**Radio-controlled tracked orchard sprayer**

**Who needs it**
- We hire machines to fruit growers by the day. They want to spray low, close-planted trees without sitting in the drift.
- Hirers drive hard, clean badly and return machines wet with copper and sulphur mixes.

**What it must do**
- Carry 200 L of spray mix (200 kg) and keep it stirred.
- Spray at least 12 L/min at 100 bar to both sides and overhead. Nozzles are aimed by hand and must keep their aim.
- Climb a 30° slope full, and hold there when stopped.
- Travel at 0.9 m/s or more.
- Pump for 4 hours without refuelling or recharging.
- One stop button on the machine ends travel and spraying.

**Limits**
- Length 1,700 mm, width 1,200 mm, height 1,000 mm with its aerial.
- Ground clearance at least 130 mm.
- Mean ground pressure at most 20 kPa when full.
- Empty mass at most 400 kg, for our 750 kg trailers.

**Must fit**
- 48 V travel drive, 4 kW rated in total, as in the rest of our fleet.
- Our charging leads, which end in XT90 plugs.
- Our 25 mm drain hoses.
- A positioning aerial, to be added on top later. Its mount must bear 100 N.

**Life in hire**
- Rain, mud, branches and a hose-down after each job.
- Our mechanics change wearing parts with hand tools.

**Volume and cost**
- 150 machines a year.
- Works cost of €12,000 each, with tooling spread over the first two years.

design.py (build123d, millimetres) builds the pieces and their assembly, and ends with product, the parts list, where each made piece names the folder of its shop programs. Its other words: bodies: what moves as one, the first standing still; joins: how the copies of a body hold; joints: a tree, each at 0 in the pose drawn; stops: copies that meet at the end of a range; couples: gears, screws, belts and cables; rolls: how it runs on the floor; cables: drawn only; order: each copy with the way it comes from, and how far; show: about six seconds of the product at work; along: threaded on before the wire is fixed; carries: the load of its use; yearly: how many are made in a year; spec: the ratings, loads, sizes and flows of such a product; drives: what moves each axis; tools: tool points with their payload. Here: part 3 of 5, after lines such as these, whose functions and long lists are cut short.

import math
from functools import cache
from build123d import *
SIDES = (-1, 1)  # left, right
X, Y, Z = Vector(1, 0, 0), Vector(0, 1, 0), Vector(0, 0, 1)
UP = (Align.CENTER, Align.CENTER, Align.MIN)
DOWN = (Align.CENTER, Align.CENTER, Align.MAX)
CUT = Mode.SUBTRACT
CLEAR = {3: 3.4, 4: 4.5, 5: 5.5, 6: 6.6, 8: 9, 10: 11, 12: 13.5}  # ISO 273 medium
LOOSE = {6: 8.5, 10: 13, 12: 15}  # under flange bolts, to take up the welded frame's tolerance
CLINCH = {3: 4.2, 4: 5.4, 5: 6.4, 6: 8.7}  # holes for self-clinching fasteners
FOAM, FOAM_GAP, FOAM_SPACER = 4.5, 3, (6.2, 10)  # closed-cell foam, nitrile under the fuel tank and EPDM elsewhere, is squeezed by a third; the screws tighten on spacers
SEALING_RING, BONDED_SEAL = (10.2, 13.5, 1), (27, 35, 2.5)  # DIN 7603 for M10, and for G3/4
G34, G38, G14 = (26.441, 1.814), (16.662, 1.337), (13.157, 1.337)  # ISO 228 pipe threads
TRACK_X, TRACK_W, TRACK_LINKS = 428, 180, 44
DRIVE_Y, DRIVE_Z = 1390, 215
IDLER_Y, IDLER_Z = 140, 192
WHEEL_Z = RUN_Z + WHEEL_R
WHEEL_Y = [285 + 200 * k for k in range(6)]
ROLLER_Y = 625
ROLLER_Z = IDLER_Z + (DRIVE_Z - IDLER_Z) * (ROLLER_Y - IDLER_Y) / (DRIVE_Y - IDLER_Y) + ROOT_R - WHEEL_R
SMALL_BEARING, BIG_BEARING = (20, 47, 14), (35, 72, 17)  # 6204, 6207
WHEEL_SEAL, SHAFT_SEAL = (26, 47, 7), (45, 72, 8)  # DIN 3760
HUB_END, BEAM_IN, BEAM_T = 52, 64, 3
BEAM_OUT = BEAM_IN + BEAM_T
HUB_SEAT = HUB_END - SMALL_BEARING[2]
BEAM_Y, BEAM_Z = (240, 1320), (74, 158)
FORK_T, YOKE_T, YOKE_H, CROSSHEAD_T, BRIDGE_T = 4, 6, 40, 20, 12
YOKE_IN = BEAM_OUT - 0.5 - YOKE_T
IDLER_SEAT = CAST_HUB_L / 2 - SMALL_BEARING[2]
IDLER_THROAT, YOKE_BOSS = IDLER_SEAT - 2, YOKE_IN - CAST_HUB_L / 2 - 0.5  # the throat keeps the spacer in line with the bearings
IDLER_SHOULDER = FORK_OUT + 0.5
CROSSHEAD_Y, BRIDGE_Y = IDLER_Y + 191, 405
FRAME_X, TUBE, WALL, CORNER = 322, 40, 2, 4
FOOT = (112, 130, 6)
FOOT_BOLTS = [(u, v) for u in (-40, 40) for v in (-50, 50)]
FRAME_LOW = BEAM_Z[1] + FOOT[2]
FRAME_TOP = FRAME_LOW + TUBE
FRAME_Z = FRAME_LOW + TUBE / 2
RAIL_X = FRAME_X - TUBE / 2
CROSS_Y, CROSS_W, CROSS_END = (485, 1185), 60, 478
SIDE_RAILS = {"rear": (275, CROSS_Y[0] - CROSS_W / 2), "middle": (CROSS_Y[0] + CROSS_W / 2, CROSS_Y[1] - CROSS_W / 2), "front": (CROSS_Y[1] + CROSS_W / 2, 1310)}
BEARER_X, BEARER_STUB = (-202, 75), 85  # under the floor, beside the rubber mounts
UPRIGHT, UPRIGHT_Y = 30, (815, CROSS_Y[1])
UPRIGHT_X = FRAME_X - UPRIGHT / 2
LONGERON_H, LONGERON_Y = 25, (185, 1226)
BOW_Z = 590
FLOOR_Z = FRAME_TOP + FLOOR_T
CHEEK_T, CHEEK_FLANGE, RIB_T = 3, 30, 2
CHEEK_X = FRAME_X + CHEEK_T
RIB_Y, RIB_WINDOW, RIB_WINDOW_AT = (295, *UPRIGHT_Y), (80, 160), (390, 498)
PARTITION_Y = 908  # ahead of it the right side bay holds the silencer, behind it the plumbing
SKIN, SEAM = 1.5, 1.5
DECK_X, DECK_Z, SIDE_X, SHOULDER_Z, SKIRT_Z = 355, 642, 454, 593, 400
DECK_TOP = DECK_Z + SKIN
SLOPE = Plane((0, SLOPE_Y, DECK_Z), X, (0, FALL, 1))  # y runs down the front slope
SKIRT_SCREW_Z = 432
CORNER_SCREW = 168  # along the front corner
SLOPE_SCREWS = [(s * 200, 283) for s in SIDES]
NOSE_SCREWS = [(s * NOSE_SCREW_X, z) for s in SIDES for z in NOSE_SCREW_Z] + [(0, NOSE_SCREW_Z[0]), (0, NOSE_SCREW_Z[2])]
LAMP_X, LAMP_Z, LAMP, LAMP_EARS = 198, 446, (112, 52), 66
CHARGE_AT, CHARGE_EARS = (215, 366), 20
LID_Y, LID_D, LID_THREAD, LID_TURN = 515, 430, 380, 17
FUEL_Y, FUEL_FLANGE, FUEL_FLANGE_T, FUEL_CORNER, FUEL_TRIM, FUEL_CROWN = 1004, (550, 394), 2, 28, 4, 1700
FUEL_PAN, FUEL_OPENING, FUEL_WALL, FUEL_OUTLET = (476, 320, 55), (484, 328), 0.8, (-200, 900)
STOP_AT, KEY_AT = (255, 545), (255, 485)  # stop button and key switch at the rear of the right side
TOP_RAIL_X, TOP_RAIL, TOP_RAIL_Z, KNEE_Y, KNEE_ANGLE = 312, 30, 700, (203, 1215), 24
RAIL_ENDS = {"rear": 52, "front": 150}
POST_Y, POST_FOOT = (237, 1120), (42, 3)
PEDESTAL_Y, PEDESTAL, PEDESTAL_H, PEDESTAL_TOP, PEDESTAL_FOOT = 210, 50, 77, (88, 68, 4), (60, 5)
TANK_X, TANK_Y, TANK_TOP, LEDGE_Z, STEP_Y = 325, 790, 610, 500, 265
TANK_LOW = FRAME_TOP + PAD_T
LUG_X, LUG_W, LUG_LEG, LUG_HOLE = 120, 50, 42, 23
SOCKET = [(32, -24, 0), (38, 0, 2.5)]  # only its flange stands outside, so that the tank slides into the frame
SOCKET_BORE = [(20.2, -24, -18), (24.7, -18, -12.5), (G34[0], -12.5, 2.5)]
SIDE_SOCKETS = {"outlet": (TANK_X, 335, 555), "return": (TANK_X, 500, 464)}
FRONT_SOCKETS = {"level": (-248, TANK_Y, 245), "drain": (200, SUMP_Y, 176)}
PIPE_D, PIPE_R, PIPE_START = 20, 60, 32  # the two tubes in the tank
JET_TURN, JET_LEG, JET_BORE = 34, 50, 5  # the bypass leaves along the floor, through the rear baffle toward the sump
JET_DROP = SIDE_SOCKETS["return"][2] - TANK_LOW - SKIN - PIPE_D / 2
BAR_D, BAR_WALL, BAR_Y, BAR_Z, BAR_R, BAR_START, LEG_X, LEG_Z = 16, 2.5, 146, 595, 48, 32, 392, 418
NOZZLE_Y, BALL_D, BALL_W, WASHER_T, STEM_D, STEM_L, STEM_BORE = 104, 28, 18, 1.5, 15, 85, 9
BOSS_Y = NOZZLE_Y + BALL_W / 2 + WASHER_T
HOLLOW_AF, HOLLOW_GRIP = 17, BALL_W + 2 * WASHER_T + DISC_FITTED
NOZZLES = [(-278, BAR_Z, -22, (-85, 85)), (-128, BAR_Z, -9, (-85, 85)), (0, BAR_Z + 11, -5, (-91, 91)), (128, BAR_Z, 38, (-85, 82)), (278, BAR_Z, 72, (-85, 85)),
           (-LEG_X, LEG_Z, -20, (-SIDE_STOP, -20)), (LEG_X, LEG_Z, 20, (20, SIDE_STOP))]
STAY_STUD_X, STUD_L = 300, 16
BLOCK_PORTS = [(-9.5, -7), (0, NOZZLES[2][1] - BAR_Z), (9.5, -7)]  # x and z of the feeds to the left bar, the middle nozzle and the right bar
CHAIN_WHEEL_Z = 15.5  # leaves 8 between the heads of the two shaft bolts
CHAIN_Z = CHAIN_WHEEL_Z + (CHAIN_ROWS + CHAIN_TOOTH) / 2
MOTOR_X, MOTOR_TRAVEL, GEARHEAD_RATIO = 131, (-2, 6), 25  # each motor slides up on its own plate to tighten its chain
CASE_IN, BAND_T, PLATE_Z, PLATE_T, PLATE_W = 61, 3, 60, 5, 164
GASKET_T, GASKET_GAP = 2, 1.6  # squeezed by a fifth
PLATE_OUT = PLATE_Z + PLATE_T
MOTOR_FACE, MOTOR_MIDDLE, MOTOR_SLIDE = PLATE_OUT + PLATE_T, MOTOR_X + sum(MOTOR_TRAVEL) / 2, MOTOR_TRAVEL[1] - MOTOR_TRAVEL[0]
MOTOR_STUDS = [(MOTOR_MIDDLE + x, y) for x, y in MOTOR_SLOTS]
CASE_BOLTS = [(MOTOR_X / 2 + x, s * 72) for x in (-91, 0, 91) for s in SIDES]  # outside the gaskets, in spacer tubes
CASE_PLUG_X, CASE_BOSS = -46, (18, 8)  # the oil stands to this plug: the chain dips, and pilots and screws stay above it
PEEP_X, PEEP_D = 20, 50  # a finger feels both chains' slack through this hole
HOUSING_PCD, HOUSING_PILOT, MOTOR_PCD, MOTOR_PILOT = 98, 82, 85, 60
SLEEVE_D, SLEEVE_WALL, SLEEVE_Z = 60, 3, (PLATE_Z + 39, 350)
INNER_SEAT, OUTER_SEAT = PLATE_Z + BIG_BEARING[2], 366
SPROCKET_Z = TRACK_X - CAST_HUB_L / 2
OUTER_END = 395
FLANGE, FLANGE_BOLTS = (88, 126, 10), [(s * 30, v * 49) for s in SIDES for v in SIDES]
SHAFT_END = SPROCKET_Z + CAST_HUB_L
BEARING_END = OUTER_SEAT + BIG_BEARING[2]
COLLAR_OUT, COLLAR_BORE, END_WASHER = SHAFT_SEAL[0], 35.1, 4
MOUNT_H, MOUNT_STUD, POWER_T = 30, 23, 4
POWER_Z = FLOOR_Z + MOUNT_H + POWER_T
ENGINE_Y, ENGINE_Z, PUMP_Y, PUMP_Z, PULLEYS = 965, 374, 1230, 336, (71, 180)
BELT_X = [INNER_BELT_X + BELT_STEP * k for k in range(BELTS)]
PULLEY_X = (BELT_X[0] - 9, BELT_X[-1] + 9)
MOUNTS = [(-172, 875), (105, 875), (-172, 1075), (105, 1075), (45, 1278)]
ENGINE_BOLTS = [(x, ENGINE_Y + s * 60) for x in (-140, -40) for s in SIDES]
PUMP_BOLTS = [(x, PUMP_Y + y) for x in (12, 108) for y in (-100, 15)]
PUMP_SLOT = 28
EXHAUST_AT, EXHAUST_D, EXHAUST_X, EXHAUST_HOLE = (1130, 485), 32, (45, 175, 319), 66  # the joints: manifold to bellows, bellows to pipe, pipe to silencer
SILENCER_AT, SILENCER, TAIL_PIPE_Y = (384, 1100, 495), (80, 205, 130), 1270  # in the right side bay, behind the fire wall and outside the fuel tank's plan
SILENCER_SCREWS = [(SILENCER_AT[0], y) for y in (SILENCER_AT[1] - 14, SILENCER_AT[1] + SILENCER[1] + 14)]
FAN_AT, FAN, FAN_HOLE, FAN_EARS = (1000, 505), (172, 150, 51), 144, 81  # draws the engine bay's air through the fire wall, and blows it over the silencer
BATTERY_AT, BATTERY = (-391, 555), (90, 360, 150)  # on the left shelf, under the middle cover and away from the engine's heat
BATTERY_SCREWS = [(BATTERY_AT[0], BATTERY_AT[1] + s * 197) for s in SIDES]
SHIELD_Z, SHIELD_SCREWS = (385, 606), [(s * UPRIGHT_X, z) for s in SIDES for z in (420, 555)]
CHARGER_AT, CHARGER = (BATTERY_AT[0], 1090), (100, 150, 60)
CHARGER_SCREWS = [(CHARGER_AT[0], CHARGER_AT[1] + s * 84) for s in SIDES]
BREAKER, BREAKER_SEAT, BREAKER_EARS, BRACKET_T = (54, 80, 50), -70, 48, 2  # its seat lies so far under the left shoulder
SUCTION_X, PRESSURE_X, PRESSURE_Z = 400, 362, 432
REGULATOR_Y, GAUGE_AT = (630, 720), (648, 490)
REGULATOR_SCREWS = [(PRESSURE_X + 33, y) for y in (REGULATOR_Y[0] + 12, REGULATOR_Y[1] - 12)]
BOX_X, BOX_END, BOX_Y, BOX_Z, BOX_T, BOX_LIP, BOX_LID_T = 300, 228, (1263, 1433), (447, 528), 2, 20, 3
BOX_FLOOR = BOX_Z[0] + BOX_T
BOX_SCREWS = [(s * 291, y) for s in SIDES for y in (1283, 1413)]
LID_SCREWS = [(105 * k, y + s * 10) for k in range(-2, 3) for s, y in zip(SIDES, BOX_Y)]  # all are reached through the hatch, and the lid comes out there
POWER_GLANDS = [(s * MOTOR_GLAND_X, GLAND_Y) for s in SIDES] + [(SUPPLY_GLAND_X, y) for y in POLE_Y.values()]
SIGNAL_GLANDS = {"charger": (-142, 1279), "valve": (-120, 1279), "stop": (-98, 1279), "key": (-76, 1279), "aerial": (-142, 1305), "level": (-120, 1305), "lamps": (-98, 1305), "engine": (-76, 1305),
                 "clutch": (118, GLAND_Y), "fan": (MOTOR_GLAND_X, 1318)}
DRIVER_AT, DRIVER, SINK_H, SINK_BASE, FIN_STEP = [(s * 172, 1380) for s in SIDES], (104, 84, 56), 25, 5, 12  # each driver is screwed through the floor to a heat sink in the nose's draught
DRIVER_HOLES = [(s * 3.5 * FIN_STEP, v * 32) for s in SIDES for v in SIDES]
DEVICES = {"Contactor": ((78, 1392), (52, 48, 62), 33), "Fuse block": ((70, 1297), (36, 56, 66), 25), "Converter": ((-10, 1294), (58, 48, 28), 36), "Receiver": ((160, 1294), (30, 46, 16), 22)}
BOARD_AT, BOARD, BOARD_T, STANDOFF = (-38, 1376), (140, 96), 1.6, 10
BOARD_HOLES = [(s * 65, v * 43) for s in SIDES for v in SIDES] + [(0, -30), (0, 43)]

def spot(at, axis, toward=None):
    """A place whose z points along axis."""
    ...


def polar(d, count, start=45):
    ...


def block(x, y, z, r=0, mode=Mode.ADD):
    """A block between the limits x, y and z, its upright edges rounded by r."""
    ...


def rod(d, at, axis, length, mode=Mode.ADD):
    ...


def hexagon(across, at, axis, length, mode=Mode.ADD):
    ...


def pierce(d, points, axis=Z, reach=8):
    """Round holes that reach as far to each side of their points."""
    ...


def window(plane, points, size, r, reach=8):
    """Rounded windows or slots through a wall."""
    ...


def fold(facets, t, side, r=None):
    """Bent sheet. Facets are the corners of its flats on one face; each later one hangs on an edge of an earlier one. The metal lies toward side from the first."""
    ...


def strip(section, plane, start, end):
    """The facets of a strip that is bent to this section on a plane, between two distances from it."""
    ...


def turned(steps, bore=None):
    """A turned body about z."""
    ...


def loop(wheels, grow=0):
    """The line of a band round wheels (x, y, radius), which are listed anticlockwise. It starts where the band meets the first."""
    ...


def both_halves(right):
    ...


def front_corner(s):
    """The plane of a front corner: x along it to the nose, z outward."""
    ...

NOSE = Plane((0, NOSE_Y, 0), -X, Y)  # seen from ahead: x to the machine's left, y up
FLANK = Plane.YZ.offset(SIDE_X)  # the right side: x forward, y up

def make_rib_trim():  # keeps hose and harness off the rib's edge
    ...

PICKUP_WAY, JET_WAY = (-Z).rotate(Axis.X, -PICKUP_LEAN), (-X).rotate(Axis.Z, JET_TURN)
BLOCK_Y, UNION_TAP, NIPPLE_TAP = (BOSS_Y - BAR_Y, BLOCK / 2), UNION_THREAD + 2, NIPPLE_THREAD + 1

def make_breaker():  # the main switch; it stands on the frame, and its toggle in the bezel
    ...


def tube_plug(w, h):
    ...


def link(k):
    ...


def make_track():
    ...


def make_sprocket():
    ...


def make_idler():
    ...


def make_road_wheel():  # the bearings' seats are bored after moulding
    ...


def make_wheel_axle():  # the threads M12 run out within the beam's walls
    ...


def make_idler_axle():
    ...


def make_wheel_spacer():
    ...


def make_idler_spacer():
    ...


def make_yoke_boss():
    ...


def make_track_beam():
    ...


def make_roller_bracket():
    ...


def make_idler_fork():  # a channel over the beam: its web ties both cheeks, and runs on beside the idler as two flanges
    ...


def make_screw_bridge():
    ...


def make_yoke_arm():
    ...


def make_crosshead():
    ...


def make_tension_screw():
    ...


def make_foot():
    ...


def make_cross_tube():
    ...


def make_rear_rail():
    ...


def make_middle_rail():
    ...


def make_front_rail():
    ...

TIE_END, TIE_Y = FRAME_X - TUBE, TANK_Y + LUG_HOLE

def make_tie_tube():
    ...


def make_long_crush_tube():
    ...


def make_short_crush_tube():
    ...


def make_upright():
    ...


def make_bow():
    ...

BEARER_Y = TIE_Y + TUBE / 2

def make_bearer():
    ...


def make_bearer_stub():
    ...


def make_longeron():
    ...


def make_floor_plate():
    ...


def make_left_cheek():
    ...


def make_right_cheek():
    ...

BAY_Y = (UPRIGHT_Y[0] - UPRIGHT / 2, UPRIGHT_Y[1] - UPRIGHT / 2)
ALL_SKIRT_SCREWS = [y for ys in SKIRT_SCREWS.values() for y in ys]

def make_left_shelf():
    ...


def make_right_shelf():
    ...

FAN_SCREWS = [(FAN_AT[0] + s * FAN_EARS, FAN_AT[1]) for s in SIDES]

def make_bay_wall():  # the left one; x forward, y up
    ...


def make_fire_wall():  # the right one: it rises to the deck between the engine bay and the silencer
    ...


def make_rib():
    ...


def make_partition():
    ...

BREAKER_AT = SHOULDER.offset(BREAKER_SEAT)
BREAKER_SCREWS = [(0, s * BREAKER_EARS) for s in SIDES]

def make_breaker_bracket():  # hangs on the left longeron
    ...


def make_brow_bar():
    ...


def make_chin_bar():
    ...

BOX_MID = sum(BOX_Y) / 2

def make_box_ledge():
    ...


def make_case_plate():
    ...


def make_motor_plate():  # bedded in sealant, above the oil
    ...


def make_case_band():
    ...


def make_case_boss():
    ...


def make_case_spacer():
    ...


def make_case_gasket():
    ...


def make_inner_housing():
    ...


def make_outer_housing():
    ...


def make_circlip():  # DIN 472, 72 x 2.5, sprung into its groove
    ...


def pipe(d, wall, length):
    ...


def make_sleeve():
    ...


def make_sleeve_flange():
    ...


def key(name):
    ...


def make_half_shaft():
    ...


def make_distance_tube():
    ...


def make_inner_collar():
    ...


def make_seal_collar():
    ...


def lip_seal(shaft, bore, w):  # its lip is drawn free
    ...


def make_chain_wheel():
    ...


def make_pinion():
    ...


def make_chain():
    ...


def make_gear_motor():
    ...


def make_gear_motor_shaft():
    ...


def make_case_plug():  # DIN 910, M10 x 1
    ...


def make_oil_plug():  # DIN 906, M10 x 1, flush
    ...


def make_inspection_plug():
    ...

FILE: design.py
def make_breather():
    with BuildPart() as breather:
        turned([(10, -6, 0), (12, 0, 14)])
        hexagon(14, (0, 0, 0), Z, 6)
        rod(3, (0, 0, -6), Z, 20, CUT)
    return breather.part


# Engine and generator, about their shaft

ENGINE_BASE = POWER_Z - ENGINE_Z
CYLINDER = Plane((-90, 0, 0), X, Y.rotate(Axis.X, 25))
ENGINE_SHAFT_END = PULLEY_X[1]
ENGINE_PLUG, FUEL_INLET, PHASE_PLUG = (-164, 120, 0), (FUEL_OUTLET[0] - 10, 123, 156), (60, 0, 135)


def make_engine_block():
    with BuildPart() as engine:
        rod(204, (-175, 0, 0), X, 170)
        block((-152, -28), (-88, 88), (ENGINE_BASE, 0), 10)
        with Locations(CYLINDER.offset(80)):
            Cylinder(48, 140, align=UP)
        for k in range(8):  # fins
            with BuildSketch(CYLINDER.offset(112 + 13 * k)):
                RectangleRounded(124, 116, 16)
            extrude(amount=4)
        for start, size, high in ((215, (124, 108), 28), (243, (84, 72), 22)):  # head and rocker cover
            with BuildSketch(CYLINDER.offset(start)):
                RectangleRounded(*size, 14)
            extrude(amount=high)
        port, mouth = Vector(-10, 207, 97), Vector(-10, EXHAUST_AT[0] - ENGINE_Y, EXHAUST_AT[1] - ENGINE_Z)
        rod(30, port - X * 22, X, 34)  # exhaust manifold
        rod(24, port, mouth - port, (mouth - port).length)
        rod(EXHAUST_D, mouth - X * 14, X, EXHAUST_X[0] - mouth.X + 14)
        rod(EXHAUST_D - 6, mouth, X, EXHAUST_X[0] - mouth.X, CUT)
        rod(16, ENGINE_PLUG, -Y, 26)  # keyed socket for the ignition's stop line and the throttle servo
        rod(25.1, (-120, 0, 0), X, 120, CUT)
        pierce(10, [(x, y - ENGINE_Y, ENGINE_BASE) for x, y in ENGINE_BOLTS], reach=24)
    return engine.part


def make_fan_shroud():
    with BuildPart() as shroud:
        rod(246, (-175, 0, 0), -X, 78)
        fillet(shroud.edges().group_by(Axis.X)[0], 20)
        rod(170, (-253, 0, 0), -X, 18)
        with Locations(spot((-271, 0, 0), X)):
            with PolarLocations(60, 16):  # air inlet
                Box(34, 9, 16, mode=CUT)
    return shroud.part


def make_generator():
    with BuildPart() as generator:
        rod(196, (-5, 0, 0), X, 120)
        with Locations(spot((5, 0, 0), X)):
            with PolarLocations(101, 24, 7.5):
                Box(10, 4, 100, align=UP)
        block((25, 95), (-35, 35), (90, PHASE_PLUG[2]), 6)  # terminal box
        rod(25.1, (-5, 0, 0), X, 120, CUT)
    return generator.part


def make_air_cleaner():
    with BuildPart() as cleaner:
        block((-275, -185), (135, 235), (70, 185), 18)
        fillet(cleaner.edges().group_by(Axis.Z)[-1], 10)
        rod(24, (-185, 207, 97), X, 33)  # carburettor, with the throttle servo and a fuel shut-off
        rod(8, FUEL_INLET, Y, 20)
    return cleaner.part


def make_silencer():  # in place
    (x, rear, z), (w, length, h) = SILENCER_AT, SILENCER
    inlet, outlet = (EXHAUST_X[2], *EXHAUST_AT), (SIDE_X + 20, TAIL_PIPE_Y, EXHAUST_AT[1])
    with BuildPart() as silencer:
        with BuildSketch(Plane.XZ.offset(-rear)):
            with Locations((x, z)):
                SlotOverall(h, w, rotation=90)
        extrude(amount=-length)
        fillet(silencer.edges().filter_by(Axis.Y, reverse=True), 10)
        for (_, y), s in zip(SILENCER_SCREWS, SIDES):  # feet
            block((x - 20, x + 20), (y + s * 10, y - s * 27), (SKIRT_Z + SKIN, SKIRT_Z + SKIN + 3))
            block((x - 20, x + 20), (y - s * 24, y - s * 27), (SKIRT_Z + SKIN, z - h / 2 + 12))
        pierce(CLEAR[6], [(x, y, SKIRT_Z) for x, y in SILENCER_SCREWS])
        for mouth, inward in ((inlet, X), (outlet, -X)):
            rod(EXHAUST_D, mouth, inward, 60)
            rod(EXHAUST_D - 6, mouth, inward, 70, CUT)
    return silencer.part


def make_bay_fan():
    d, flat, deep = FAN
    with BuildPart() as fan:
        Cylinder(d / 2, deep, align=UP)
        Box(d, flat, deep, align=UP, mode=Mode.INTERSECT)
        pierce(FAN_HOLE, [(0, 0)], reach=deep)
        pierce(CLEAR[4], [(s * FAN_EARS, 0) for s in SIDES], reach=deep)
        Cylinder(36, deep, align=UP)
        with Locations((0, 0, 0), (0, 0, deep - 3)):  # a finger guard in each face
            Box(FAN_HOLE + 2, 6, 3, align=UP)
            Box(6, FAN_HOLE + 2, 3, align=UP)
        with BuildSketch(Plane.XY.offset(0.5), Plane.XY.offset(deep - 2.5)):
            for r in (65, 57, 49, 41):
                Circle(r + 1)
                Circle(r - 1, mode=CUT)
        extrude(amount=2)
        with PolarLocations(50, 7):
            with Locations(Pos(0, 0, deep / 2) * Rot(45, 0, 0)):
                Box(36, 40, 2)
    return fan.part

def make_crankshaft():
    with BuildPart() as shaft:
        rod(25, (-120, 0, 0), X, 120 + ENGINE_SHAFT_END - 1)
        rod(32, (116, 0, 0), X, PULLEY_X[0] - 116)
        block((BELT_X[0] - 7, ENGINE_SHAFT_END - 3), (-4, 4), (0, 15.5))  # its key
        rod(8, (ENGINE_SHAFT_END, 0, 0), -X, 24, CUT)
    return shaft.part


def pulley(d):
    """An SPZ groove for each belt, on the pitch diameter d."""
    rod(d + 4, (PULLEY_X[0], 0, 0), X, PULLEY_X[1] - PULLEY_X[0])
    with BuildSketch(Plane.XY) as grooves:
        for x in BELT_X:
            Polygon((x - 4.85, d / 2 + 2), (x - 1.4, d / 2 - 9), (x + 1.4, d / 2 - 9), (x + 4.85, d / 2 + 2), align=None)
    revolve(grooves.sketch, Axis.X, mode=CUT)


def make_engine_pulley():
    with BuildPart() as wheel:
        pulley(PULLEYS[0])
        pierce(25.03, [(BELT_X[0], 0, 0)], X, 40)
        block((BELT_X[0] - 20, BELT_X[-1] + 20), (-4, 4), (0, 15.8), mode=CUT)
    return wheel.part


def make_belt():
    wheels = [(ENGINE_Y, ENGINE_Z, PULLEYS[0] / 2), (PUMP_Y, PUMP_Z, PULLEYS[1] / 2)]
    path = loop(wheels)
    with BuildPart() as belt:
        with BuildSketch(Plane(path[1] @ 0, Z, path[1] % 0)):
            Polygon((-4.85, -2), (4.85, -2), (2.34, 6), (-2.34, 6), rotation=180, align=None)
        sweep(path=Wire(path[1:] + path[:1]))
    return belt.part


# Plunger pump, about its shaft

PUMP_BASE = POWER_Z - PUMP_Z
PUMP_INLET, PUMP_OUTLET = (182, -122, -26), (182, -122, 19)
CLUTCH_LEAD_X, CLUTCH_ROTOR_X, CLUTCH_WEB = 132, 151, 10  # the pulley's rim overhangs the coil, whose lead leaves inboard of it


def make_pump():
    with BuildPart() as pump:
        rod(108, (-8, 0, 0), X, 136)
        block((-4, 124), (-100, 0), (-40, 36), 4)
        for x in sorted({x for x, _ in PUMP_BOLTS}):
            block((x - 12, x + 12), (-113, 28), (PUMP_BASE, -30), 4)
        rod(22, (60, 0, 50), Z, 16)  # oil filler
        rod(84, (128, 0, 0), X, 20)  # clutch coil
        rod(24.1, (60, 0, 0), X, 90, CUT)
        pierce(8, [(x, y - PUMP_Y, PUMP_BASE) for x, y in PUMP_BOLTS], reach=18)
        block((-8, 128), (-148, -100), (-44, 40), 5)  # head
        for x in (20, 60, 100):  # valve caps
            hexagon(22, (x, -124, 40), Z, 9)
        for port, d, bore in ((PUMP_INLET, 20, 16), (PUMP_OUTLET, 16, 9)):
            rod(d, port, -X, 56)
            rod(bore, port, -X, 50, CUT)
    return pump.part


def make_clutch_pulley():
    with BuildPart() as wheel:
        pulley(PULLEYS[1])
        rod(PULLEYS[1] - 30, (PULLEY_X[0], 0, 0), X, PULLEY_X[1] - PULLEY_X[0] - CLUTCH_WEB, CUT)
        rod(110, (CLUTCH_ROTOR_X, 0, 0), X, 36)  # rotor and armature
        rod(24, (60, 0, 0), X, 100)
    return wheel.part


POWER_X, POWER_Y, POWER_ARM = (-205, 138), (850, 1102, 1298), -16


def make_power_plate():
    (left, right), (rear, step, front), lip = POWER_X, POWER_Y, 26
    with BuildPart() as base:
        flat = [(left, rear), (right, rear), (right, front), (POWER_ARM, front), (POWER_ARM, step + 8), (POWER_ARM + 12, step + 8), (POWER_ARM + 12, step), (left, step)]
        walls = [[(x, y, z) for y, z in ((a, 0), (b, 0), (b, -lip), (a, -lip))] for x, a, b in ((right, rear, front), (POWER_ARM, step + 8, front), (left, rear, step))]
        fold([[(x, y, 0) for x, y in flat], *walls], POWER_T, -Z)
        window(Plane.XY, [(40, ENGINE_Y)], (110, 150), 25)
        window(Plane.XY, [(-90, ENGINE_Y)], (64, 140), 25)  # under the oil drain
        pierce(CLEAR[8], MOUNTS)
        pierce(CLEAR[10], ENGINE_BOLTS)
        window(Plane.XY, PUMP_BOLTS, (CLEAR[8], PUMP_SLOT), CLEAR[8] / 2)  # the pump slides to tighten the belts
    return base.part


def make_rubber_mount():
    with BuildPart() as mount:
        Cylinder(20, MOUNT_H, align=UP)
        rod(8, (0, 0, -MOUNT_STUD), Z, MOUNT_H + 2 * MOUNT_STUD)
    return mount.part


def make_exhaust_pipe():
    return pipe(EXHAUST_D, SKIN, EXHAUST_X[2] - EXHAUST_X[1])


def make_exhaust_bellows():  # lets the engine rock on its mounts
    length = EXHAUST_X[1] - EXHAUST_X[0]
    with BuildPart() as bellows:
        Cylinder(EXHAUST_D / 2, length, align=UP)
        with Locations(*[(0, 0, z) for z in range(34, length - 14, 8)]):
            Cylinder(EXHAUST_D / 2 + 5, 4)
        pierce(EXHAUST_D - 2 * SKIN, [(0, 0)], reach=length)
    return bellows.part


def make_exhaust_lagging():  # from the manifold to the fire wall; z as the machine's x
    start, end, loose, tight = 6, EXHAUST_X[2] - 28, EXHAUST_X[1], EXHAUST_D - 1
    with BuildPart() as lagging:
        turned([(EXHAUST_D + 32, start, end)], [(tight, start, start + 10), (EXHAUST_D + 11, start + 10, loose), (tight, loose, end)])
        block((-13, 13), (0, 40), (EXHAUST_X[0] - 21, EXHAUST_X[0] + 21), mode=CUT)  # round the clamp's screws
    return lagging.part


def make_exhaust_clamp():  # bridges the butt joint
    with BuildPart() as clamp:
        Cylinder(EXHAUST_D / 2 + 1.5, 50)
        block((-12, 12), (EXHAUST_D / 2, EXHAUST_D / 2 + 12), (-20, 20), 2)
        pierce(EXHAUST_D, [(0, 0)], reach=30)
    return clamp.part


def make_heat_shield():
    with BuildPart() as shield:
        block((-FRAME_X + 2, FRAME_X - 2), SHIELD_Z, (0, SKIN), 6)
        pierce(CLEAR[5], SHIELD_SCREWS)
    return shield.part


# Plumbing on the tank's sockets; z points away from the tank. Union nuts let the fittings be set at any angle.

MOUTH_Z = SOCKET[-1][2] + BONDED_SEAL[2]
VALVE_OUTLET, RETURN_BARB, DRAIN_L = (40, 0, SUCTION_X - TANK_X - MOUTH_Z), (40, 0, PRESSURE_X - TANK_X - MOUTH_Z), 100


def make_shut_off_valve():
    reach, _, z = VALVE_OUTLET
    with BuildPart() as valve:
        turned([(G34[0], -12, 0), (35, 0, z + 20)])
        hexagon(38, (0, 0, 10), Z, 16)
        rod(35, (0, 0, z), X, reach)
        rod(12, (0, 0, z), Z, 32)
        block((-10, 66), (-9, 9), (z + 32, z + 36), 4)
        rod(19, (0, 0, -12), Z, z + 22, CUT)
        rod(19, (0, 0, z), X, reach, CUT)
        rod(G34[0], VALVE_OUTLET, -X, 14, CUT)
    return valve.part


def make_drain_valve():
    with BuildPart() as valve:
        turned([(G34[0], -12, 0), (35, 0, 66), (25, 66, DRAIN_L)])
        hexagon(36, (0, 0, 6), Z, 14)
        rod(12, (0, 0, 42), X, 32)
        block((32, 40), (-25, 25), (35, 49), 3)
        rod(19, (0, 0, -12), Z, 44, CUT)
        rod(19, (0, 0, DRAIN_L), -Z, 48, CUT)
    return valve.part


STRAINER_L = 118


def make_strainer():
    with BuildPart() as strainer:
        turned([(G34[0], -12, 0), (38, 0, 84), (20, 84, STRAINER_L)])
        rod(58, (0, -14, 46), Y, 92)  # bowl
        rod(50, (0, -10, 46), Y, 84, CUT)
        pierce(16, [(0, 0, 0)], reach=STRAINER_L)
    return strainer.part


def make_return_tail():
    reach, _, z = RETURN_BARB
    with BuildPart() as tail:
        turned([(G34[0], -12, 0), (24, 0, z + 12)])
        hexagon(32, (0, 0, 0), Z, 12)
        rod(14, (0, 0, z), X, reach)
        rod(12, (0, 0, -12), Z, z + 18, CUT)
        rod(10, (0, 0, z), X, reach, CUT)
    return tail.part


REGULATOR_PORTS = {"inlet": (REGULATOR_Y[1] + 18, PRESSURE_Z), "outlet": (REGULATOR_Y[0] - 18, PRESSURE_Z), "bypass": (REGULATOR_Y[0] - 18, SIDE_SOCKETS["return"][2])}
GAUGE_X = SIDE_X - 46


def make_regulator():
    low, top, knob = SKIRT_Z + SKIN, GAUGE_AT[1] - 14, REGULATOR_Y[1] - 18
    with BuildPart() as regulator:
        block((PRESSURE_X - 18, REGULATOR_SCREWS[0][0] + 10), REGULATOR_Y, (low, low + 3), 5)
        block((PRESSURE_X - 16, PRESSURE_X + 16), REGULATOR_Y, (low, top), 4)
        rod(28, (PRESSURE_X, knob, top), Z, 22)
        rod(48, (PRESSURE_X, knob, top + 22), Z, 22)
        pierce(10, [(PRESSURE_X + x, knob + y, top + 33) for x, y in polar(52, 8)], reach=11)
        rod(24, (PRESSURE_X, GAUGE_AT[0], top), Z, 26)
        rod(20, (PRESSURE_X, *GAUGE_AT), X, GAUGE_X - PRESSURE_X)
        rod(G14[0], (GAUGE_X, *GAUGE_AT), -X, 14, CUT)
        for y, z in REGULATOR_PORTS.values():
            inward = Y if y < REGULATOR_Y[0] else -Y
            rod(16, (PRESSURE_X, y, z), inward, 20)
            rod(9, (PRESSURE_X, y, z), inward, 30, CUT)
        pierce(CLEAR[6], [(x, y, low) for x, y in REGULATOR_SCREWS])
    return regulator.part


def make_pressure_gauge():
    with BuildPart() as gauge:
        rod(G14[0], (0, 0, 0), -Z, 11)
        hexagon(14, (0, 0, 0), Z, 10)
        rod(63, (0, 0, 10), Z, 29)
        rod(57, (0, 0, 39), -Z, 3, CUT)
        with Locations((0, 0, 36)):  # a tick every 10 bar
            with PolarLocations(24, 17, -45, 270, endpoint=True):
                Box(5, 0.8, 0.6, mode=CUT)
        block((-1, 1), (-5, 21), (36, 37))  # pointer
    return gauge.part


def make_level_sensor():
    with BuildPart() as sensor:
        turned([(G34[0], -12, 0), (22, 0, 42)])
        hexagon(30, (0, 0, 0), Z, 10)
    return sensor.part


# Battery and control box

TRAY_T, STRAP_T = 1.5, 2
TRAY_TOP = SKIRT_Z + SKIN + TRAY_T
BATTERY_Z = TRAY_TOP + FOAM_GAP
BATTERY_PORTS = {"plus": (28, 110), "minus": (-28, 110), "charge": (-28, 80)}  # keyed sockets on its front end: across, up


def make_battery():
    w, length, h = BATTERY
    with BuildPart() as battery:
        block((-w / 2, w / 2), (-length / 2, length / 2), (0, h), 5)
        fillet(battery.edges().group_by(Axis.Z)[-1], 4)
        for x, z in BATTERY_PORTS.values():
            block((x - 10, x + 10), (0, length / 2 + 20), (z - 8, z + 8))
    return battery.part


def make_battery_tray():  # a channel from rib to rib
    w, length = BATTERY[0] / 2 + TRAY_T + 0.5, RIB_Y[1] - RIB_Y[0] - 20
    with BuildPart() as tray:
        fold(strip([(-w, 22), (-w, 0), (w, 0), (w, 22)], Plane.XZ, -length / 2, length / 2), TRAY_T, X)
        pierce(CLEAR[6], [(0, y - BATTERY_AT[1]) for _, y in BATTERY_SCREWS])
    return tray.part


def make_battery_pad():
    with BuildPart() as pad:
        block(*[(5 - v / 2, v / 2 - 5) for v in BATTERY[:2]], (0, FOAM), 5)
    return pad.part


def make_battery_strap():
    half, high = BATTERY[1] / 2 + 0.5, BATTERY[2] + FOAM_GAP
    with BuildPart() as strap:
        fold(strip(both_halves([(half + 27, 0), (half, 0), (half, high)]), Plane.YZ, -15, 15), STRAP_T, Z)
        pierce(CLEAR[6], [(0, y - BATTERY_AT[1]) for _, y in BATTERY_SCREWS])
    return strap.part


def make_charge_controller():
    w, length, h = CHARGER
    with BuildPart() as charger:
        block((-w / 2, w / 2), (-length / 2, length / 2), (0, h), 5)
        with Locations(*[(s * w / 2, 0, z) for s in SIDES for z in range(10, h - 5, 8)]):  # cooling ribs
            Box(16, length, 4, mode=CUT)
        ears = [(0, y - CHARGER_AT[1]) for _, y in CHARGER_SCREWS]
        block((-15, 15), (ears[0][1] - 7, ears[1][1] + 7), (0, 3), 5)
        pierce(CLEAR[6], ears)
    return charger.part


DEVICE_SCREWS = [(x + s * half, y) for (x, y), _, half in DEVICES.values() for s in SIDES]
DRIVER_SCREWS = [(x + u, y + v) for x, y in DRIVER_AT for u, v in DRIVER_HOLES]
STANDOFFS = [(BOARD_AT[0] + x, BOARD_AT[1] + y) for x, y in BOARD_HOLES]
BOX_RIM_Z, BOX_INSIDE = BOX_Z[1] - BOX_T, (BOX_Y[0] + BOX_T, BOX_Y[1] - BOX_T)


def make_control_box():  # a channel; two ends and a rim are welded in all round, and its bolts lie outside them
    (rear, front), low = BOX_Y, BOX_Z[0]
    with BuildPart() as box:
        fold(strip([(rear, BOX_RIM_Z), (rear, low), (front, low), (front, BOX_RIM_Z)], Plane.YZ, -BOX_X, BOX_X), BOX_T, Y)
        pierce(LOOSE[6], [(x, y, low) for x, y in BOX_SCREWS])
        pierce(20.3, [(x, y, low) for x, y in POWER_GLANDS])
        pierce(12.3, [(x, y, low) for x, y in SIGNAL_GLANDS.values()])
        pierce(CLINCH[4], [(x, y, low) for x, y in DEVICE_SCREWS])
        pierce(CLEAR[4], [(x, y, low) for x, y in DRIVER_SCREWS])
        pierce(CLINCH[3], [(x, y, low) for x, y in STANDOFFS])
    return box.part


def make_box_end():
    with BuildPart() as end:
        block(BOX_INSIDE, (BOX_FLOOR, BOX_RIM_Z), (0, BOX_T))
        fillet(end.edges().filter_by(Axis.Z).group_by(Axis.Y)[0], BOX_T)
    return end.part


def box_cover(t, hole):
    block((-BOX_END - BOX_LIP, BOX_END + BOX_LIP), (BOX_Y[0] - BOX_LIP, BOX_Y[1] + BOX_LIP), (0, t), 10)
    pierce(hole, LID_SCREWS)


def box_frame(t, hole):
    with BuildPart() as frame:
        box_cover(t, hole)
        window(Plane.XY, [(0, BOX_MID)], (2 * BOX_END, BOX_INSIDE[1] - BOX_INSIDE[0]), 3)
    return frame.part


def make_box_rim():
    return box_frame(BOX_T, CLINCH[4])


def make_box_gasket():
    return box_frame(FOAM, FOAM_SPACER[1])


def make_box_lid():
    with BuildPart() as lid:
        box_cover(BOX_LID_T, CLEAR[4])
    return lid.part


def device(name, ribs=0):
    """A bought unit on a base with two screw ears."""
    _, (w, depth, h), half = DEVICES[name]
    with BuildPart() as unit:
        block((-w / 2, w / 2), (-depth / 2, depth / 2), (0, h), 3)
        block((-half - 6, half + 6), (-9, 9), (0, 3), 4)
        pierce(CLEAR[4], [(s * half, 0) for s in SIDES])
        for k in range(ribs):
            x = (k + 1) * w / (ribs + 1) - w / 2
            block((x - 2.5, x + 2.5), (-depth, depth), (h - 6, h), mode=CUT)
    return unit.part


def make_motor_driver():
    w, depth, h = DRIVER
    with BuildPart() as driver:
        block((-w / 2, w / 2), (-depth / 2, depth / 2), (0, h), 3)
        chamfer(driver.edges().group_by(Axis.Z)[-1], 2)
        pierce(4, DRIVER_HOLES, reach=11)
    return driver.part


def make_heat_sink():
    w, depth, _ = DRIVER
    with BuildPart() as sink:
        Box(w, depth, SINK_BASE, align=UP)
        with GridLocations(FIN_STEP, 0, 9, 1):
            Box(2, depth, SINK_H, align=UP)
        pierce(CLEAR[4], DRIVER_HOLES)
    return sink.part


def make_board():
    with BuildPart() as board:
        block((-BOARD[0] / 2, BOARD[0] / 2), (-BOARD[1] / 2, BOARD[1] / 2), (0, BOARD_T), 3)
        pierce(3.2, BOARD_HOLES)
    return board.part


def gland(d, across, length, bore):  # M12 or M20 x 1.5
    with BuildPart() as body:
        turned([(d, -9, 0), (across - 1, 0, length)])
        hexagon(across, (0, 0, 0), Z, 5)
        pierce(bore, [(0, 0)], reach=length)
    return body.part


# Standard parts

def bearing_rings(size, ball=0):
    """Inner and outer ring; with ball, the row of balls lies as a ring on the inner one"""
    bore, d, w = size
    split_d = bore + 0.32 * (d - bore)
    with BuildPart() as inner:
        turned([(split_d, 0, w)], [(bore, 0, w)])
        if ball:
            with Locations((0, 0, w / 2)):
                Torus((bore + d) / 4, ball / 2)
    with BuildPart() as outer:
        turned([(d, 0, w)], [(split_d + 0.1, 0, w)])
        for z in (0, w):  # the seals lie below the faces
            pierce(d - 0.25 * (d - bore), [(0, 0, z)], reach=0.6)
        if ball:
            with Locations((0, 0, w / 2)):
                Torus((bore + d) / 4, ball / 2 + 0.05, mode=CUT)
    return inner.part, outer.part


def shank(d, length):
    with BuildSketch(Plane.XZ) as section:
        Polygon((0, 0), (d / 2, 0), (d / 2, 0.1 * d - length), (0.4 * d, -length), (0, -length), align=None)
    revolve(section.sketch, Axis.Z)


FLANGED = {6: (10, 6, 14), 8: (13, 8, 18), 10: (15, 10, 22), 12: (18, 12, 26)}  # DIN 6921 and 6923: across flats, height, flange
AF = {6: (10, 4), 8: (13, 5.3), 10: (16, 6.4), 12: (18, 7.5)}  # ISO 4017: across flats, head height


def flanged_head(d):
    across, high, flange = FLANGED[d]
    hexagon(across, (0, 0, 0), Z, high)
    Cone(across * 0.48 + 1.7 * high, across * 0.48, high, align=UP, mode=Mode.INTERSECT)
    Cylinder(flange / 2, 0.15 * d, align=UP)


@cache
def standard(kind, d, length=0):
    """Screws hang down from z = 0; nuts and weld studs stand on it."""
    with BuildPart() as piece:
        if kind == "flange bolt":
            flanged_head(d)
        elif kind in ("ISO4017", "locked bolt"):
            hexagon(AF[d][0], (0, 0, 0), Z, AF[d][1])
        elif kind == "ISO4762":
            turned([({4: 7, 6: 10, 8: 13}[d], 0, d)])
            hexagon({4: 3, 6: 5, 8: 6}[d], (0, 0, d), -Z, 0.55 * d, CUT)
        elif kind in ("ISO7380", "ISO7045", "TAPPING"):
            head, high = {"ISO7380": {5: (9.5, 2.75), 6: (10.5, 3.3)}, "ISO7045": {3: (5.6, 2.4), 4: (8, 3.1)}, "TAPPING": {4.8: (9.1, 4)}}[kind][d]
            Cylinder(head / 2, high, align=UP)
            fillet(piece.edges().group_by(Axis.Z)[-1], 0.65 * high)
            hexagon(0.6 * d, (0, 0, high), -Z, 0.6 * high, CUT)
        elif kind in ("flange nut", "lock nut"):
            flanged_head(d)
        elif kind == "thin nut":
            hexagon(*{10: (14, (0, 0, 0), Z, 4), 12: (17, (0, 0, 0), Z, 6), 20: (26, (0, 0, 0), Z, 6), 22: (28, (0, 0, 0), Z, 6)}[d])
        elif kind == "CLINCH":
            Cylinder({4: 7.9, 5: 8.7, 6: 11}[d] / 2, 4 if d == 6 else 2, align=UP)
            Cylinder(CLINCH[d] / 2, 0.9, align=DOWN)
        elif kind == "STANDOFF":
            Cylinder(CLINCH[d] / 2, length, align=UP)
        elif kind == "rivet nut":
            turned([(10.9, -16.5, 0), (16, 0, SKIN)])
        elif kind == "weld screw":
            turned([(14, -2.2, 0), (d, 0, length)])
        elif kind == "weld nut":
            hexagon(17, (0, 0, 0), Z, 8)
        if kind in ("flange bolt", "ISO4017", "locked bolt", "ISO4762", "ISO7380", "ISO7045", "TAPPING"):
            shank(d, length)
        elif kind != "weld screw":
            pierce(d, [(0, 0)], reach=20)
    return piece.part


def washer(bore, d, t):
    return pipe(d, (d - bore) / 2, t)


# Places. The left copy comes first.

def lying(x, y, z):
    """A place whose z runs across the machine and whose x points forward."""
    return spot((x, y, z), X, Y)


def flip(z):
    """From z, facing back down the axis."""
    return Pos(0, 0, z) * Rot(180, 0, 0)


def outward(places, distance):
    """Both ends of each axle."""
    return [p * end for p in places for end in (flip(-distance), Pos(0, 0, distance))]


def each(places, *offsets):
    return [p * o for p in places for o in offsets]


def at(points, z=0, down=False):
    return [Pos(x, y, 0) * (flip(z) if down else Pos(0, 0, z)) for x, y in points]


TRACKS = [Pos(s * TRACK_X, 0, 0) for s in SIDES]
WHEEL_AT = [(s * TRACK_X, y, z) for s in SIDES for y, z in [(y, WHEEL_Z) for y in WHEEL_Y] + [(ROLLER_Y, ROLLER_Z)]]
WHEELS = [lying(*p) for p in WHEEL_AT]
IDLER_HOLE = min((link(k).position for k in range(TRACK_LINKS)), key=lambda p: p.X)
IDLERS = [lying(s * TRACK_X, IDLER_Y, IDLER_Z) for s in SIDES]
IDLER_TURN = Rot(0, 0, math.degrees(math.atan2(IDLER_HOLE.Y - IDLER_Z, IDLER_HOLE.X - IDLER_Y)))
HALVES = [spot((0, DRIVE_Y, DRIVE_Z), X * s, Z) for s in SIDES]
MOTORS = each(HALVES, Pos(MOTOR_X, 0, 0))
CASE = HALVES[1]
BANDS = [CASE, CASE * Pos(MOTOR_X, 0, 0) * Rot(0, 180, 0)]
CASE_PORTS = each(BANDS, spot((CASE_PLUG_X, -CASE_IN - BAND_T, 0), -Y))
OIL_PLUGS, PEEPS = each(BANDS, spot((-CASE_IN - BAND_T, 0, 0), -X)), each(BANDS, spot((PEEP_X, -CASE_IN - BAND_T, 0), -Y))
FEET = [Pos(s * TRACK_X, y, BEAM_Z[1]) for s in SIDES for y in CROSS_Y]
ENGINE, PUMP = Pos(0, ENGINE_Y, ENGINE_Z), Pos(0, PUMP_Y, PUMP_Z)
LID, FUEL_SEAT = Pos(0, LID_Y, 0), Pos(0, FUEL_Y, DECK_TOP)
FUEL_TANK = FUEL_SEAT * Pos(0, 0, FOAM_GAP)
PORT = {name: spot(p, axis) for sockets, axis in ((SIDE_SOCKETS, X), (FRONT_SOCKETS, Y)) for name, p in sockets.items()}
MOUTH = {name: p * Pos(0, 0, MOUTH_Z) for name, p in PORT.items()}
VALVE_MOUTH = spot((MOUTH["outlet"] * Pos(*VALVE_OUTLET)).position, Y)
STRAINER = VALVE_MOUTH * Pos(0, 0, BONDED_SEAL[2])
PIPE_AT = {name: Vector(p) + X * SOCKET_BORE[0][2] for name, p in SIDE_SOCKETS.items()}
JET_AT = spot(PIPE_AT["return"] - X * (PIPE_START + PIPE_R) - Z * JET_DROP + JET_WAY * (PIPE_R + JET_LEG), JET_WAY)
SWIVELS = [Pos(x, NOZZLE_Y, z) for x, z, *_ in NOZZLES]
STEMS = [p * Rot(0, n[2], 0) for p, n in zip(SWIVELS, NOZZLES)]
BARS = Pos(0, BAR_Y, BAR_Z)
BOLT_HEADS = each(SWIVELS, spot((0, BOSS_Y - NOZZLE_Y - HOLLOW_GRIP, 0), -Y))
FEEDS = [BARS * spot((x, BLOCK_Y[1], z), Y) for x, z in BLOCK_PORTS]
ON_RING = Pos(0, 0, SEALING_RING[2])
KNEES = {name: [spot((s * TOP_RAIL_X, y, TOP_RAIL_Z), (Y * way).rotate(Axis.X, -way * KNEE_ANGLE), Z) for s in SIDES] for name, y, way in zip(RAIL_ENDS, KNEE_Y, SIDES)}
POSTS = [(s * TOP_RAIL_X, y) for s in SIDES for y in POST_Y]
PEDESTAL_AT = Pos(0, PEDESTAL_Y, DECK_TOP)
SKIRT = [p for s in SIDES for p in [spot((s * SIDE_X, y, SKIRT_SCREW_Z), X * s) for y in ALL_SKIRT_SCREWS] + [front_corner(s).location * Pos(CORNER_SCREW, 0, 0)]]
SLOPE_AT, NOSE_AT = [SLOPE.location], [NOSE.location]
LAMPS = each(NOSE_AT, *at([(s * LAMP_X, LAMP_Z) for s in SIDES], SKIN))
CHARGE = NOSE.location * Pos(-CHARGE_AT[0], CHARGE_AT[1], SKIN)
STOP, KEY_SWITCH = (spot((SIDE_X + SKIN, *p), X) for p in (STOP_AT, KEY_AT))
RIBS = [spot((0, y + s * RIB_T / 2, 0), Y * -s, X * s) for s, ys in zip(SIDES, (RIB_Y, RIB_Y[:2])) for y in ys]  # the silencer takes the place of the last
FLANK_AT, FIRE_WALL, BREAKER_ON = [FLANK.location], [lying(FRAME_X, 0, 0)], [BREAKER_AT.location]
UNIT_SCREWS = CHARGER_SCREWS + REGULATOR_SCREWS + SILENCER_SCREWS
SUNK = Pos(0, 0, (FOAM_GAP - FOAM) / 2)  # foam is drawn at its free thickness
BOARD_Z = BOX_FLOOR + STANDOFF
FRONT_LUGS = [Pos(s * LUG_X, TANK_Y, FLOOR_Z) for s in SIDES]
REAR_LUGS = [spot((s * LUG_X, CROSS_Y[0] - CROSS_W / 2, TANK_LOW), -Y, -X) for s in SIDES]

# Screws and nuts by their job: kind, thread, length
FASTENERS = {
    "Axle nut": ("flange nut", 12), "Idler nut": ("lock nut", 12), "Tension nut": ("lock nut", 12), "Beam bolt": ("flange bolt", 12, 25), "Beam nut": ("flange nut", 12),
    "Housing screw": ("ISO4762", 8, 16), "Motor screw": ("ISO4762", 6, 14), "Shaft bolt": ("locked bolt", 12, 25), "Pinion bolt": ("locked bolt", 8, 20),
    "Motor stud": ("weld screw", 8, 20), "Motor nut": ("flange nut", 8), "Case bolt": ("ISO4017", 8, 140), "Case nut": ("flange nut", 8), "Axle bolt": ("flange bolt", 10, 16),
    "Mount nut": ("flange nut", 8), "Engine bolt": ("flange bolt", 10, 25), "Pump bolt": ("flange bolt", 8, 20), "Pulley bolt": ("locked bolt", 8, 20),
    "Shield screw": ("TAPPING", 4.8, 13), "Strap bolt": ("flange bolt", 6, 10), "Strap nut": ("CLINCH", 6), "Frame nut": ("CLINCH", 6),
    "Unit bolt": ("flange bolt", 6, 10), "Unit nut": ("CLINCH", 6), "Door nut": ("CLINCH", 6), "Fan screw": ("ISO4762", 4, 60), "Fan nut": ("CLINCH", 4),
    "Breaker screw": ("ISO7045", 4, 8), "Breaker nut": ("CLINCH", 4), "Driver screw": ("ISO4762", 4, 16),
    "Rear tank bolt": ("flange bolt", 10, 80), "Front tank bolt": ("flange bolt", 10, 60), "Tank nut": ("flange nut", 10), "Lug nut": ("weld nut", 10), "Collar nut": ("flange nut", 6),
    "Stud": ("weld screw", 6, STUD_L), "Collar stud": ("weld screw", 6, STUD_L), "Stud nut": ("flange nut", 6), "Skirt screw": ("flange bolt", 6, 10), "Skirt nut": ("CLINCH", 6),
    "Hatch screw": ("flange bolt", 6, 10), "Hatch nut": ("CLINCH", 6), "Slope screw": ("flange bolt", 6, 10), "Handle screw": ("ISO7380", 6, 12), "Nose screw": ("flange bolt", 6, 10),
    "Lamp screw": ("ISO7045", 4, 8), "Socket screw": ("ISO7045", 4, 8), "Nose nut": ("CLINCH", 4), "Fuel tank screw": ("ISO7380", 5, 10), "Fuel tank nut": ("CLINCH", 5),
    "Rail bolt": ("flange bolt", 8, 90), "Rivet nut": ("rivet nut", 8), "Pedestal screw": ("ISO7380", 5, 10), "Aerial nut": ("thin nut", 10), "Switch nut": ("thin nut", 22),
    "Box bolt": ("flange bolt", 6, 10), "Device screw": ("ISO7045", 4, 8), "Device nut": ("CLINCH", 4), "Lid screw": ("ISO4762", 4, 12), "Lid nut": ("CLINCH", 4),
    "Standoff": ("STANDOFF", 3, STANDOFF + BOX_T), "Board screw": ("ISO7045", 3, 6), "Gland nut": ("thin nut", 20), "Small gland nut": ("thin nut", 12)}


def fix(name, places):
    return copies(standard(*FASTENERS[name]), places)


def copies(piece, places):
    return [place * piece for place in places]


if __name__ == "__main__":
    small_inner, small_outer = bearing_rings(SMALL_BEARING)
    big_inner, big_outer = bearing_rings(BIG_BEARING, 11)
    wheel_bearings, idler_bearings = outward(WHEELS, HUB_SEAT), outward(IDLERS, IDLER_SEAT)
    shaft_bearings = each(HALVES, Pos(0, 0, PLATE_Z), Pos(0, 0, OUTER_SEAT))
    shaft_ends = each(HALVES, flip(CHAIN_WHEEL_Z), Pos(0, 0, SHAFT_END))
    assembly = Compound(children=[
        *copies(make_cross_tube(), [lying(0, y, FRAME_Z) for y in CROSS_Y]),  # Cross tube
        *copies(make_rear_rail(), [spot((s * RAIL_X, SIDE_RAILS["rear"][0], FRAME_Z), Y) for s in SIDES]),  # Rear rail
        *copies(make_middle_rail(), [spot((s * RAIL_X, SIDE_RAILS["middle"][0], FRAME_Z), Y) for s in SIDES]),  # Middle rail
        *copies(make_front_rail(), [spot((s * RAIL_X, SIDE_RAILS["front"][0], FRAME_Z), Y) for s in SIDES]),  # Front rail
        lying(0, TIE_Y, FRAME_Z) * make_tie_tube(),  # Tie tube-1
        *copies(make_long_crush_tube(), [spot((s * LUG_X, CROSS_Y[0] - CROSS_W / 2, FRAME_Z), Y) for s in SIDES]),  # Long crush tube
        *copies(make_short_crush_tube(), at([(s * LUG_X, TIE_Y) for s in SIDES], FRAME_LOW)),  # Short crush tube
        *copies(make_foot(), FEET),  # Foot
        Pos(0, 0, FRAME_TOP) * make_floor_plate(),  # Floor plate-1
        *copies(make_bearer(), [spot((x, BEARER_Y, FRAME_TOP - UPRIGHT / 2), Y) for x in BEARER_X]),  # Bearer
        spot((BEARER_X[1], SIDE_RAILS["front"][0], FRAME_TOP - UPRIGHT / 2), Y) * make_bearer_stub(),  # Bearer stub-1
        *copies(make_upright(), [Pos(s * UPRIGHT_X, y, FRAME_TOP) for s in SIDES for y in UPRIGHT_Y]),  # Upright
        lying(UPRIGHT - FRAME_X, UPRIGHT_Y[0], BOW_Z) * make_bow(),  # Bow-1
        *copies(make_longeron(), [spot((s * TOP_RAIL_X, LONGERON_Y[0], DECK_Z - LONGERON_H / 2), Y, Z) for s in SIDES]),  # Longeron
        *fix("Rivet nut", at(POSTS, DECK_Z)),  # Rivet nut
        Pos() * make_left_cheek(),  # Left cheek-1
        Pos() * make_right_cheek(),  # Right cheek-1
        lying(-FRAME_X - SKIN, 0, 0) * make_bay_wall(),  # Bay wall-1
        FIRE_WALL[0] * make_fire_wall(),  # Fire wall-1
        *fix("Fan nut", each(FIRE_WALL, *at(FAN_SCREWS, 0, True))),  # Fan nut
        spot((0, PARTITION_Y, 0), -Y) * make_partition(),  # Partition-1
        Pos() * make_breaker_bracket(),  # Breaker bracket-1
        *fix("Breaker nut", each(BREAKER_ON, *at(BREAKER_SCREWS, -BRACKET_T, True))),  # Breaker nut
        *copies(make_rib(), RIBS),  # Rib

        *copies(make_rib_trim(), each(RIBS, Pos(*RIB_WINDOW_AT))),  # Rib trim
        Pos() * make_left_shelf(),  # Left shelf-1
        Pos() * make_right_shelf(),  # Right shelf-1
        *fix("Skirt nut", each(SKIRT, flip(-SKIN))),  # Skirt nut
        Pos() * make_brow_bar(),  # Brow bar-1
        Pos() * make_chin_bar(),  # Chin bar-1
        *copies(make_box_ledge(), [spot((s * FRAME_X, BOX_MID, BOX_Z[0]), Z, X * s) for s in SIDES]),  # Box ledge
        *fix("Frame nut", each(NOSE_AT, *at(NOSE_SCREWS, -CHEEK_T, True)) + each(SLOPE_AT, *at(SLOPE_SCREWS, -CHEEK_T, True)) + at(BOX_SCREWS, BOX_Z[0] - CHEEK_T, True)),  # Frame nut
        Pos(*BATTERY_AT, SKIRT_Z + SKIN) * make_battery_tray(),  # Battery tray-1
        *fix("Strap nut", at(BATTERY_SCREWS, SKIRT_Z, True)),  # Strap nut
        *fix("Unit nut", at(UNIT_SCREWS, SKIRT_Z, True)),  # Unit nut
        *copies(tube_plug(CROSS_W, TUBE), outward([lying(0, y, FRAME_Z) for y in CROSS_Y], CROSS_END)),  # Cross tube plug
        *copies(tube_plug(TUBE, TUBE), [spot((s * RAIL_X, SIDE_RAILS["rear"][0], FRAME_Z), -Y) for s in SIDES]),  # Frame plug

        *copies(make_case_plate(), each(HALVES, Pos(0, 0, PLATE_Z))),  # Case plate
        *copies(make_case_band(), BANDS),  # Case band
        *copies(make_case_gasket(), each(HALVES, Pos(0, 0, PLATE_Z - GASKET_T))),  # Case gasket
        *copies(make_case_boss(), CASE_PORTS),  # Case boss
        *copies(make_case_spacer(), each([CASE], *at(CASE_BOLTS, -PLATE_Z))),  # Case spacer
        *fix("Case bolt", each([CASE], *at(CASE_BOLTS, PLATE_OUT))),  # Case bolt
        *fix("Case nut", each([CASE], *at(CASE_BOLTS, -PLATE_OUT, True))),  # Case nut
        CASE_PORTS[0] * Pos(0, 0, CASE_BOSS[1]) * ON_RING * make_case_plug(),  # Case plug-1
        *copies(make_oil_plug(), OIL_PLUGS),  # Oil plug
        *copies(make_inspection_plug(), PEEPS),  # Inspection plug
        CASE_PORTS[1] * Pos(0, 0, CASE_BOSS[1]) * make_breather(),  # Breather-1
        *copies(make_sleeve(), each(HALVES, Pos(0, 0, SLEEVE_Z[0]))),  # Sleeve
        *copies(make_sleeve_flange(), each(HALVES, Pos(0, 0, CHEEK_X))),  # Sleeve flange
        *copies(make_inner_housing(), HALVES),  # Inner housing
        *copies(make_outer_housing(), HALVES),  # Outer housing
        *fix("Housing screw", each(HALVES, *at(polar(HOUSING_PCD, 4), PLATE_Z, True))),  # Housing screw
        *fix("Axle bolt", each(HALVES, *at(FLANGE_BOLTS, FRAME_X, True))),  # Axle bolt
        *copies(big_inner, shaft_bearings),  # Shaft bearing inner
        *copies(big_outer, shaft_bearings),  # Shaft bearing outer
        *copies(make_circlip(), each(HALVES, Pos(0, 0, BEARING_END))),  # Circlip
        *copies(make_half_shaft(), HALVES),  # Half shaft
        *copies(make_distance_tube(), each(HALVES, Pos(0, 0, INNER_SEAT))),  # Distance tube
        *copies(make_inner_collar(), each(HALVES, flip(PLATE_Z))),  # Inner collar
        *copies(make_seal_collar(), each(HALVES, flip(SPROCKET_Z))),  # Seal collar
        *copies(lip_seal(*SHAFT_SEAL), each(HALVES, Pos(0, 0, OUTER_END - SHAFT_SEAL[2]))),  # Shaft seal
        *copies(key("chain wheel"), HALVES),  # Chain wheel key
        *copies(make_chain_wheel(), each(HALVES, Pos(0, 0, CHAIN_WHEEL_Z))),  # Chain wheel
        *copies(make_gear_motor(), [MOTORS[0] * Rot(0, 0, 180), MOTORS[1]]),  # Gear motor
        *copies(make_gear_motor_shaft(), MOTORS),  # Gear motor shaft
        *copies(make_motor_plate(), each(MOTORS, Pos(0, 0, PLATE_OUT))),  # Motor plate
        *fix("Motor screw", each(MOTORS, *at(polar(MOTOR_PCD, 4), PLATE_OUT, True))),  # Motor screw
        *fix("Motor stud", each(HALVES, *at(MOTOR_STUDS, PLATE_Z))),  # Motor stud
        *fix("Motor nut", each(HALVES, *at(MOTOR_STUDS, MOTOR_FACE))),  # Motor nut
        *copies(key("pinion"), MOTORS),  # Pinion key
        *copies(make_pinion(), each(MOTORS, Pos(0, 0, CHAIN_WHEEL_Z))),  # Pinion
        *copies(washer(8.4, 28, END_WASHER), each(MOTORS, flip(CHAIN_WHEEL_Z))),  # Pinion washer
        *fix("Pinion bolt", each(MOTORS, flip(CHAIN_WHEEL_Z - END_WASHER))),  # Pinion bolt
        *copies(make_chain(), each(HALVES, Pos(0, 0, CHAIN_Z))),  # Chain
        *copies(key("sprocket"), HALVES),  # Sprocket key
        *copies(make_sprocket(), each(HALVES, Pos(0, 0, TRACK_X))),  # Sprocket
        *copies(washer(13.5, 44, END_WASHER), shaft_ends),  # Shaft washer
        *fix("Shaft bolt", each(shaft_ends, Pos(0, 0, END_WASHER))),  # Shaft bolt

        *copies(make_track_beam(), TRACKS),  # Track beam
        *copies(make_idler_fork(), TRACKS),  # Idler fork
        *copies(make_screw_bridge(), each(TRACKS, spot((0, BRIDGE_Y + BRIDGE_T, IDLER_Z), -Y))),  # Screw bridge
        *copies(make_roller_bracket(), each(TRACKS, Pos(0, ROLLER_Y, BEAM_Z[1]))),  # Roller bracket
        *fix("Beam bolt", each(FEET, *at(FOOT_BOLTS, FOOT[2]))),  # Beam bolt
        *fix("Beam nut", each(FEET, *at(FOOT_BOLTS, -BEAM_T, True))),  # Beam nut
        *copies(make_road_wheel(), WHEELS),  # Road wheel
        *copies(make_wheel_axle(), WHEELS),  # Wheel axle
        *copies(small_inner, wheel_bearings),  # Wheel bearing inner
        *copies(small_outer, wheel_bearings),  # Wheel bearing outer
        *copies(make_wheel_spacer(), outward(WHEELS, HUB_END)),  # Wheel spacer
        *copies(lip_seal(*WHEEL_SEAL), outward(WHEELS, HUB_END)),  # Wheel seal
        *fix("Axle nut", outward(WHEELS, BEAM_OUT)),  # Axle nut
        *copies(make_yoke_arm(), each(IDLERS, Pos(0, 0, -YOKE_IN - YOKE_T), Pos(0, 0, YOKE_IN))),  # Yoke arm
        *copies(make_yoke_boss(), outward(IDLERS, YOKE_IN - YOKE_BOSS)),  # Yoke boss
        *copies(make_crosshead(), each(TRACKS, spot((0, CROSSHEAD_Y, IDLER_Z), Y))),  # Crosshead
        *copies(make_tension_screw(), each(TRACKS, spot((0, BRIDGE_Y, IDLER_Z), Y))),  # Tension screw
        *fix("Tension nut", each(TRACKS, spot((0, BRIDGE_Y + BRIDGE_T, IDLER_Z), Y))),  # Tension nut
        *copies(make_idler(), each(IDLERS, IDLER_TURN)),  # Idler
        *copies(small_inner, idler_bearings),  # Idler bearing inner
        *copies(small_outer, idler_bearings),  # Idler bearing outer
        *copies(make_idler_spacer(), each(IDLERS, Pos(0, 0, -IDLER_SEAT))),  # Idler spacer
        *copies(make_idler_axle(), IDLERS),  # Idler axle
        *fix("Idler nut", outward(IDLERS, IDLER_SHOULDER)),  # Idler nut
        *copies(make_track(), each(TRACKS, lying(0, 0, 0))),  # Track

        Pos(*BATTERY_AT, TRAY_TOP) * SUNK * make_battery_pad(),  # Battery pad-1
        Pos(*BATTERY_AT, BATTERY_Z) * make_battery(),  # Battery-1
        Pos(*BATTERY_AT, TRAY_TOP) * make_battery_strap(),  # Battery strap-1
        *fix("Strap bolt", at(BATTERY_SCREWS, TRAY_TOP + STRAP_T)),  # Strap bolt
        BREAKER_ON[0] * make_breaker(),  # Breaker-1
        *fix("Breaker screw", each(BREAKER_ON, *at(BREAKER_SCREWS, 3))),  # Breaker screw
        Pos(*CHARGER_AT, SKIRT_Z + SKIN) * make_charge_controller(),  # Charge controller-1
        *fix("Unit bolt", at(UNIT_SCREWS, SKIRT_Z + SKIN + 3)),  # Unit bolt
        spot((0, BAY_Y[0] + UPRIGHT + SKIN, 0), -Y) * make_heat_shield(),  # Heat shield-1
        *fix("Shield screw", [spot((x, BAY_Y[0] + UPRIGHT + SKIN, z), Y) for x, z in SHIELD_SCREWS]),  # Shield screw
        Pos(0, 0, POWER_Z) * make_power_plate(),  # Power plate-1
        *copies(make_rubber_mount(), at(MOUNTS, FLOOR_Z)),  # Rubber mount
        *fix("Mount nut", at(MOUNTS, POWER_Z) + at(MOUNTS, FRAME_TOP, True)),  # Mount nut
        ENGINE * make_engine_block(),  # Engine block-1
        ENGINE * make_fan_shroud(),  # Fan shroud-1
        ENGINE * make_generator(),  # Generator-1
        ENGINE * make_air_cleaner(),  # Air cleaner-1
        ENGINE * make_crankshaft(),  # Crankshaft-1
        *fix("Engine bolt", at(ENGINE_BOLTS, POWER_Z - POWER_T, True)),  # Engine bolt
        ENGINE * make_engine_pulley(),  # Engine pulley-1
        ENGINE * lying(ENGINE_SHAFT_END, 0, 0) * washer(8.4, 32, END_WASHER),  # Pulley washer-1
        *fix("Pulley bolt", [ENGINE * lying(ENGINE_SHAFT_END + END_WASHER, 0, 0)]),  # Pulley bolt
        PUMP * make_pump(),  # Pump-1
        PUMP * make_clutch_pulley(),  # Clutch pulley-1
        *fix("Pump bolt", at(PUMP_BOLTS, POWER_Z - POWER_T, True)),  # Pump bolt
        *copies(make_belt(), [lying(x, 0, 0) for x in BELT_X]),  # Belt
        lying(EXHAUST_X[0], *EXHAUST_AT) * make_exhaust_bellows(),  # Exhaust bellows-1
        lying(EXHAUST_X[1], *EXHAUST_AT) * make_exhaust_pipe(),  # Exhaust pipe-1
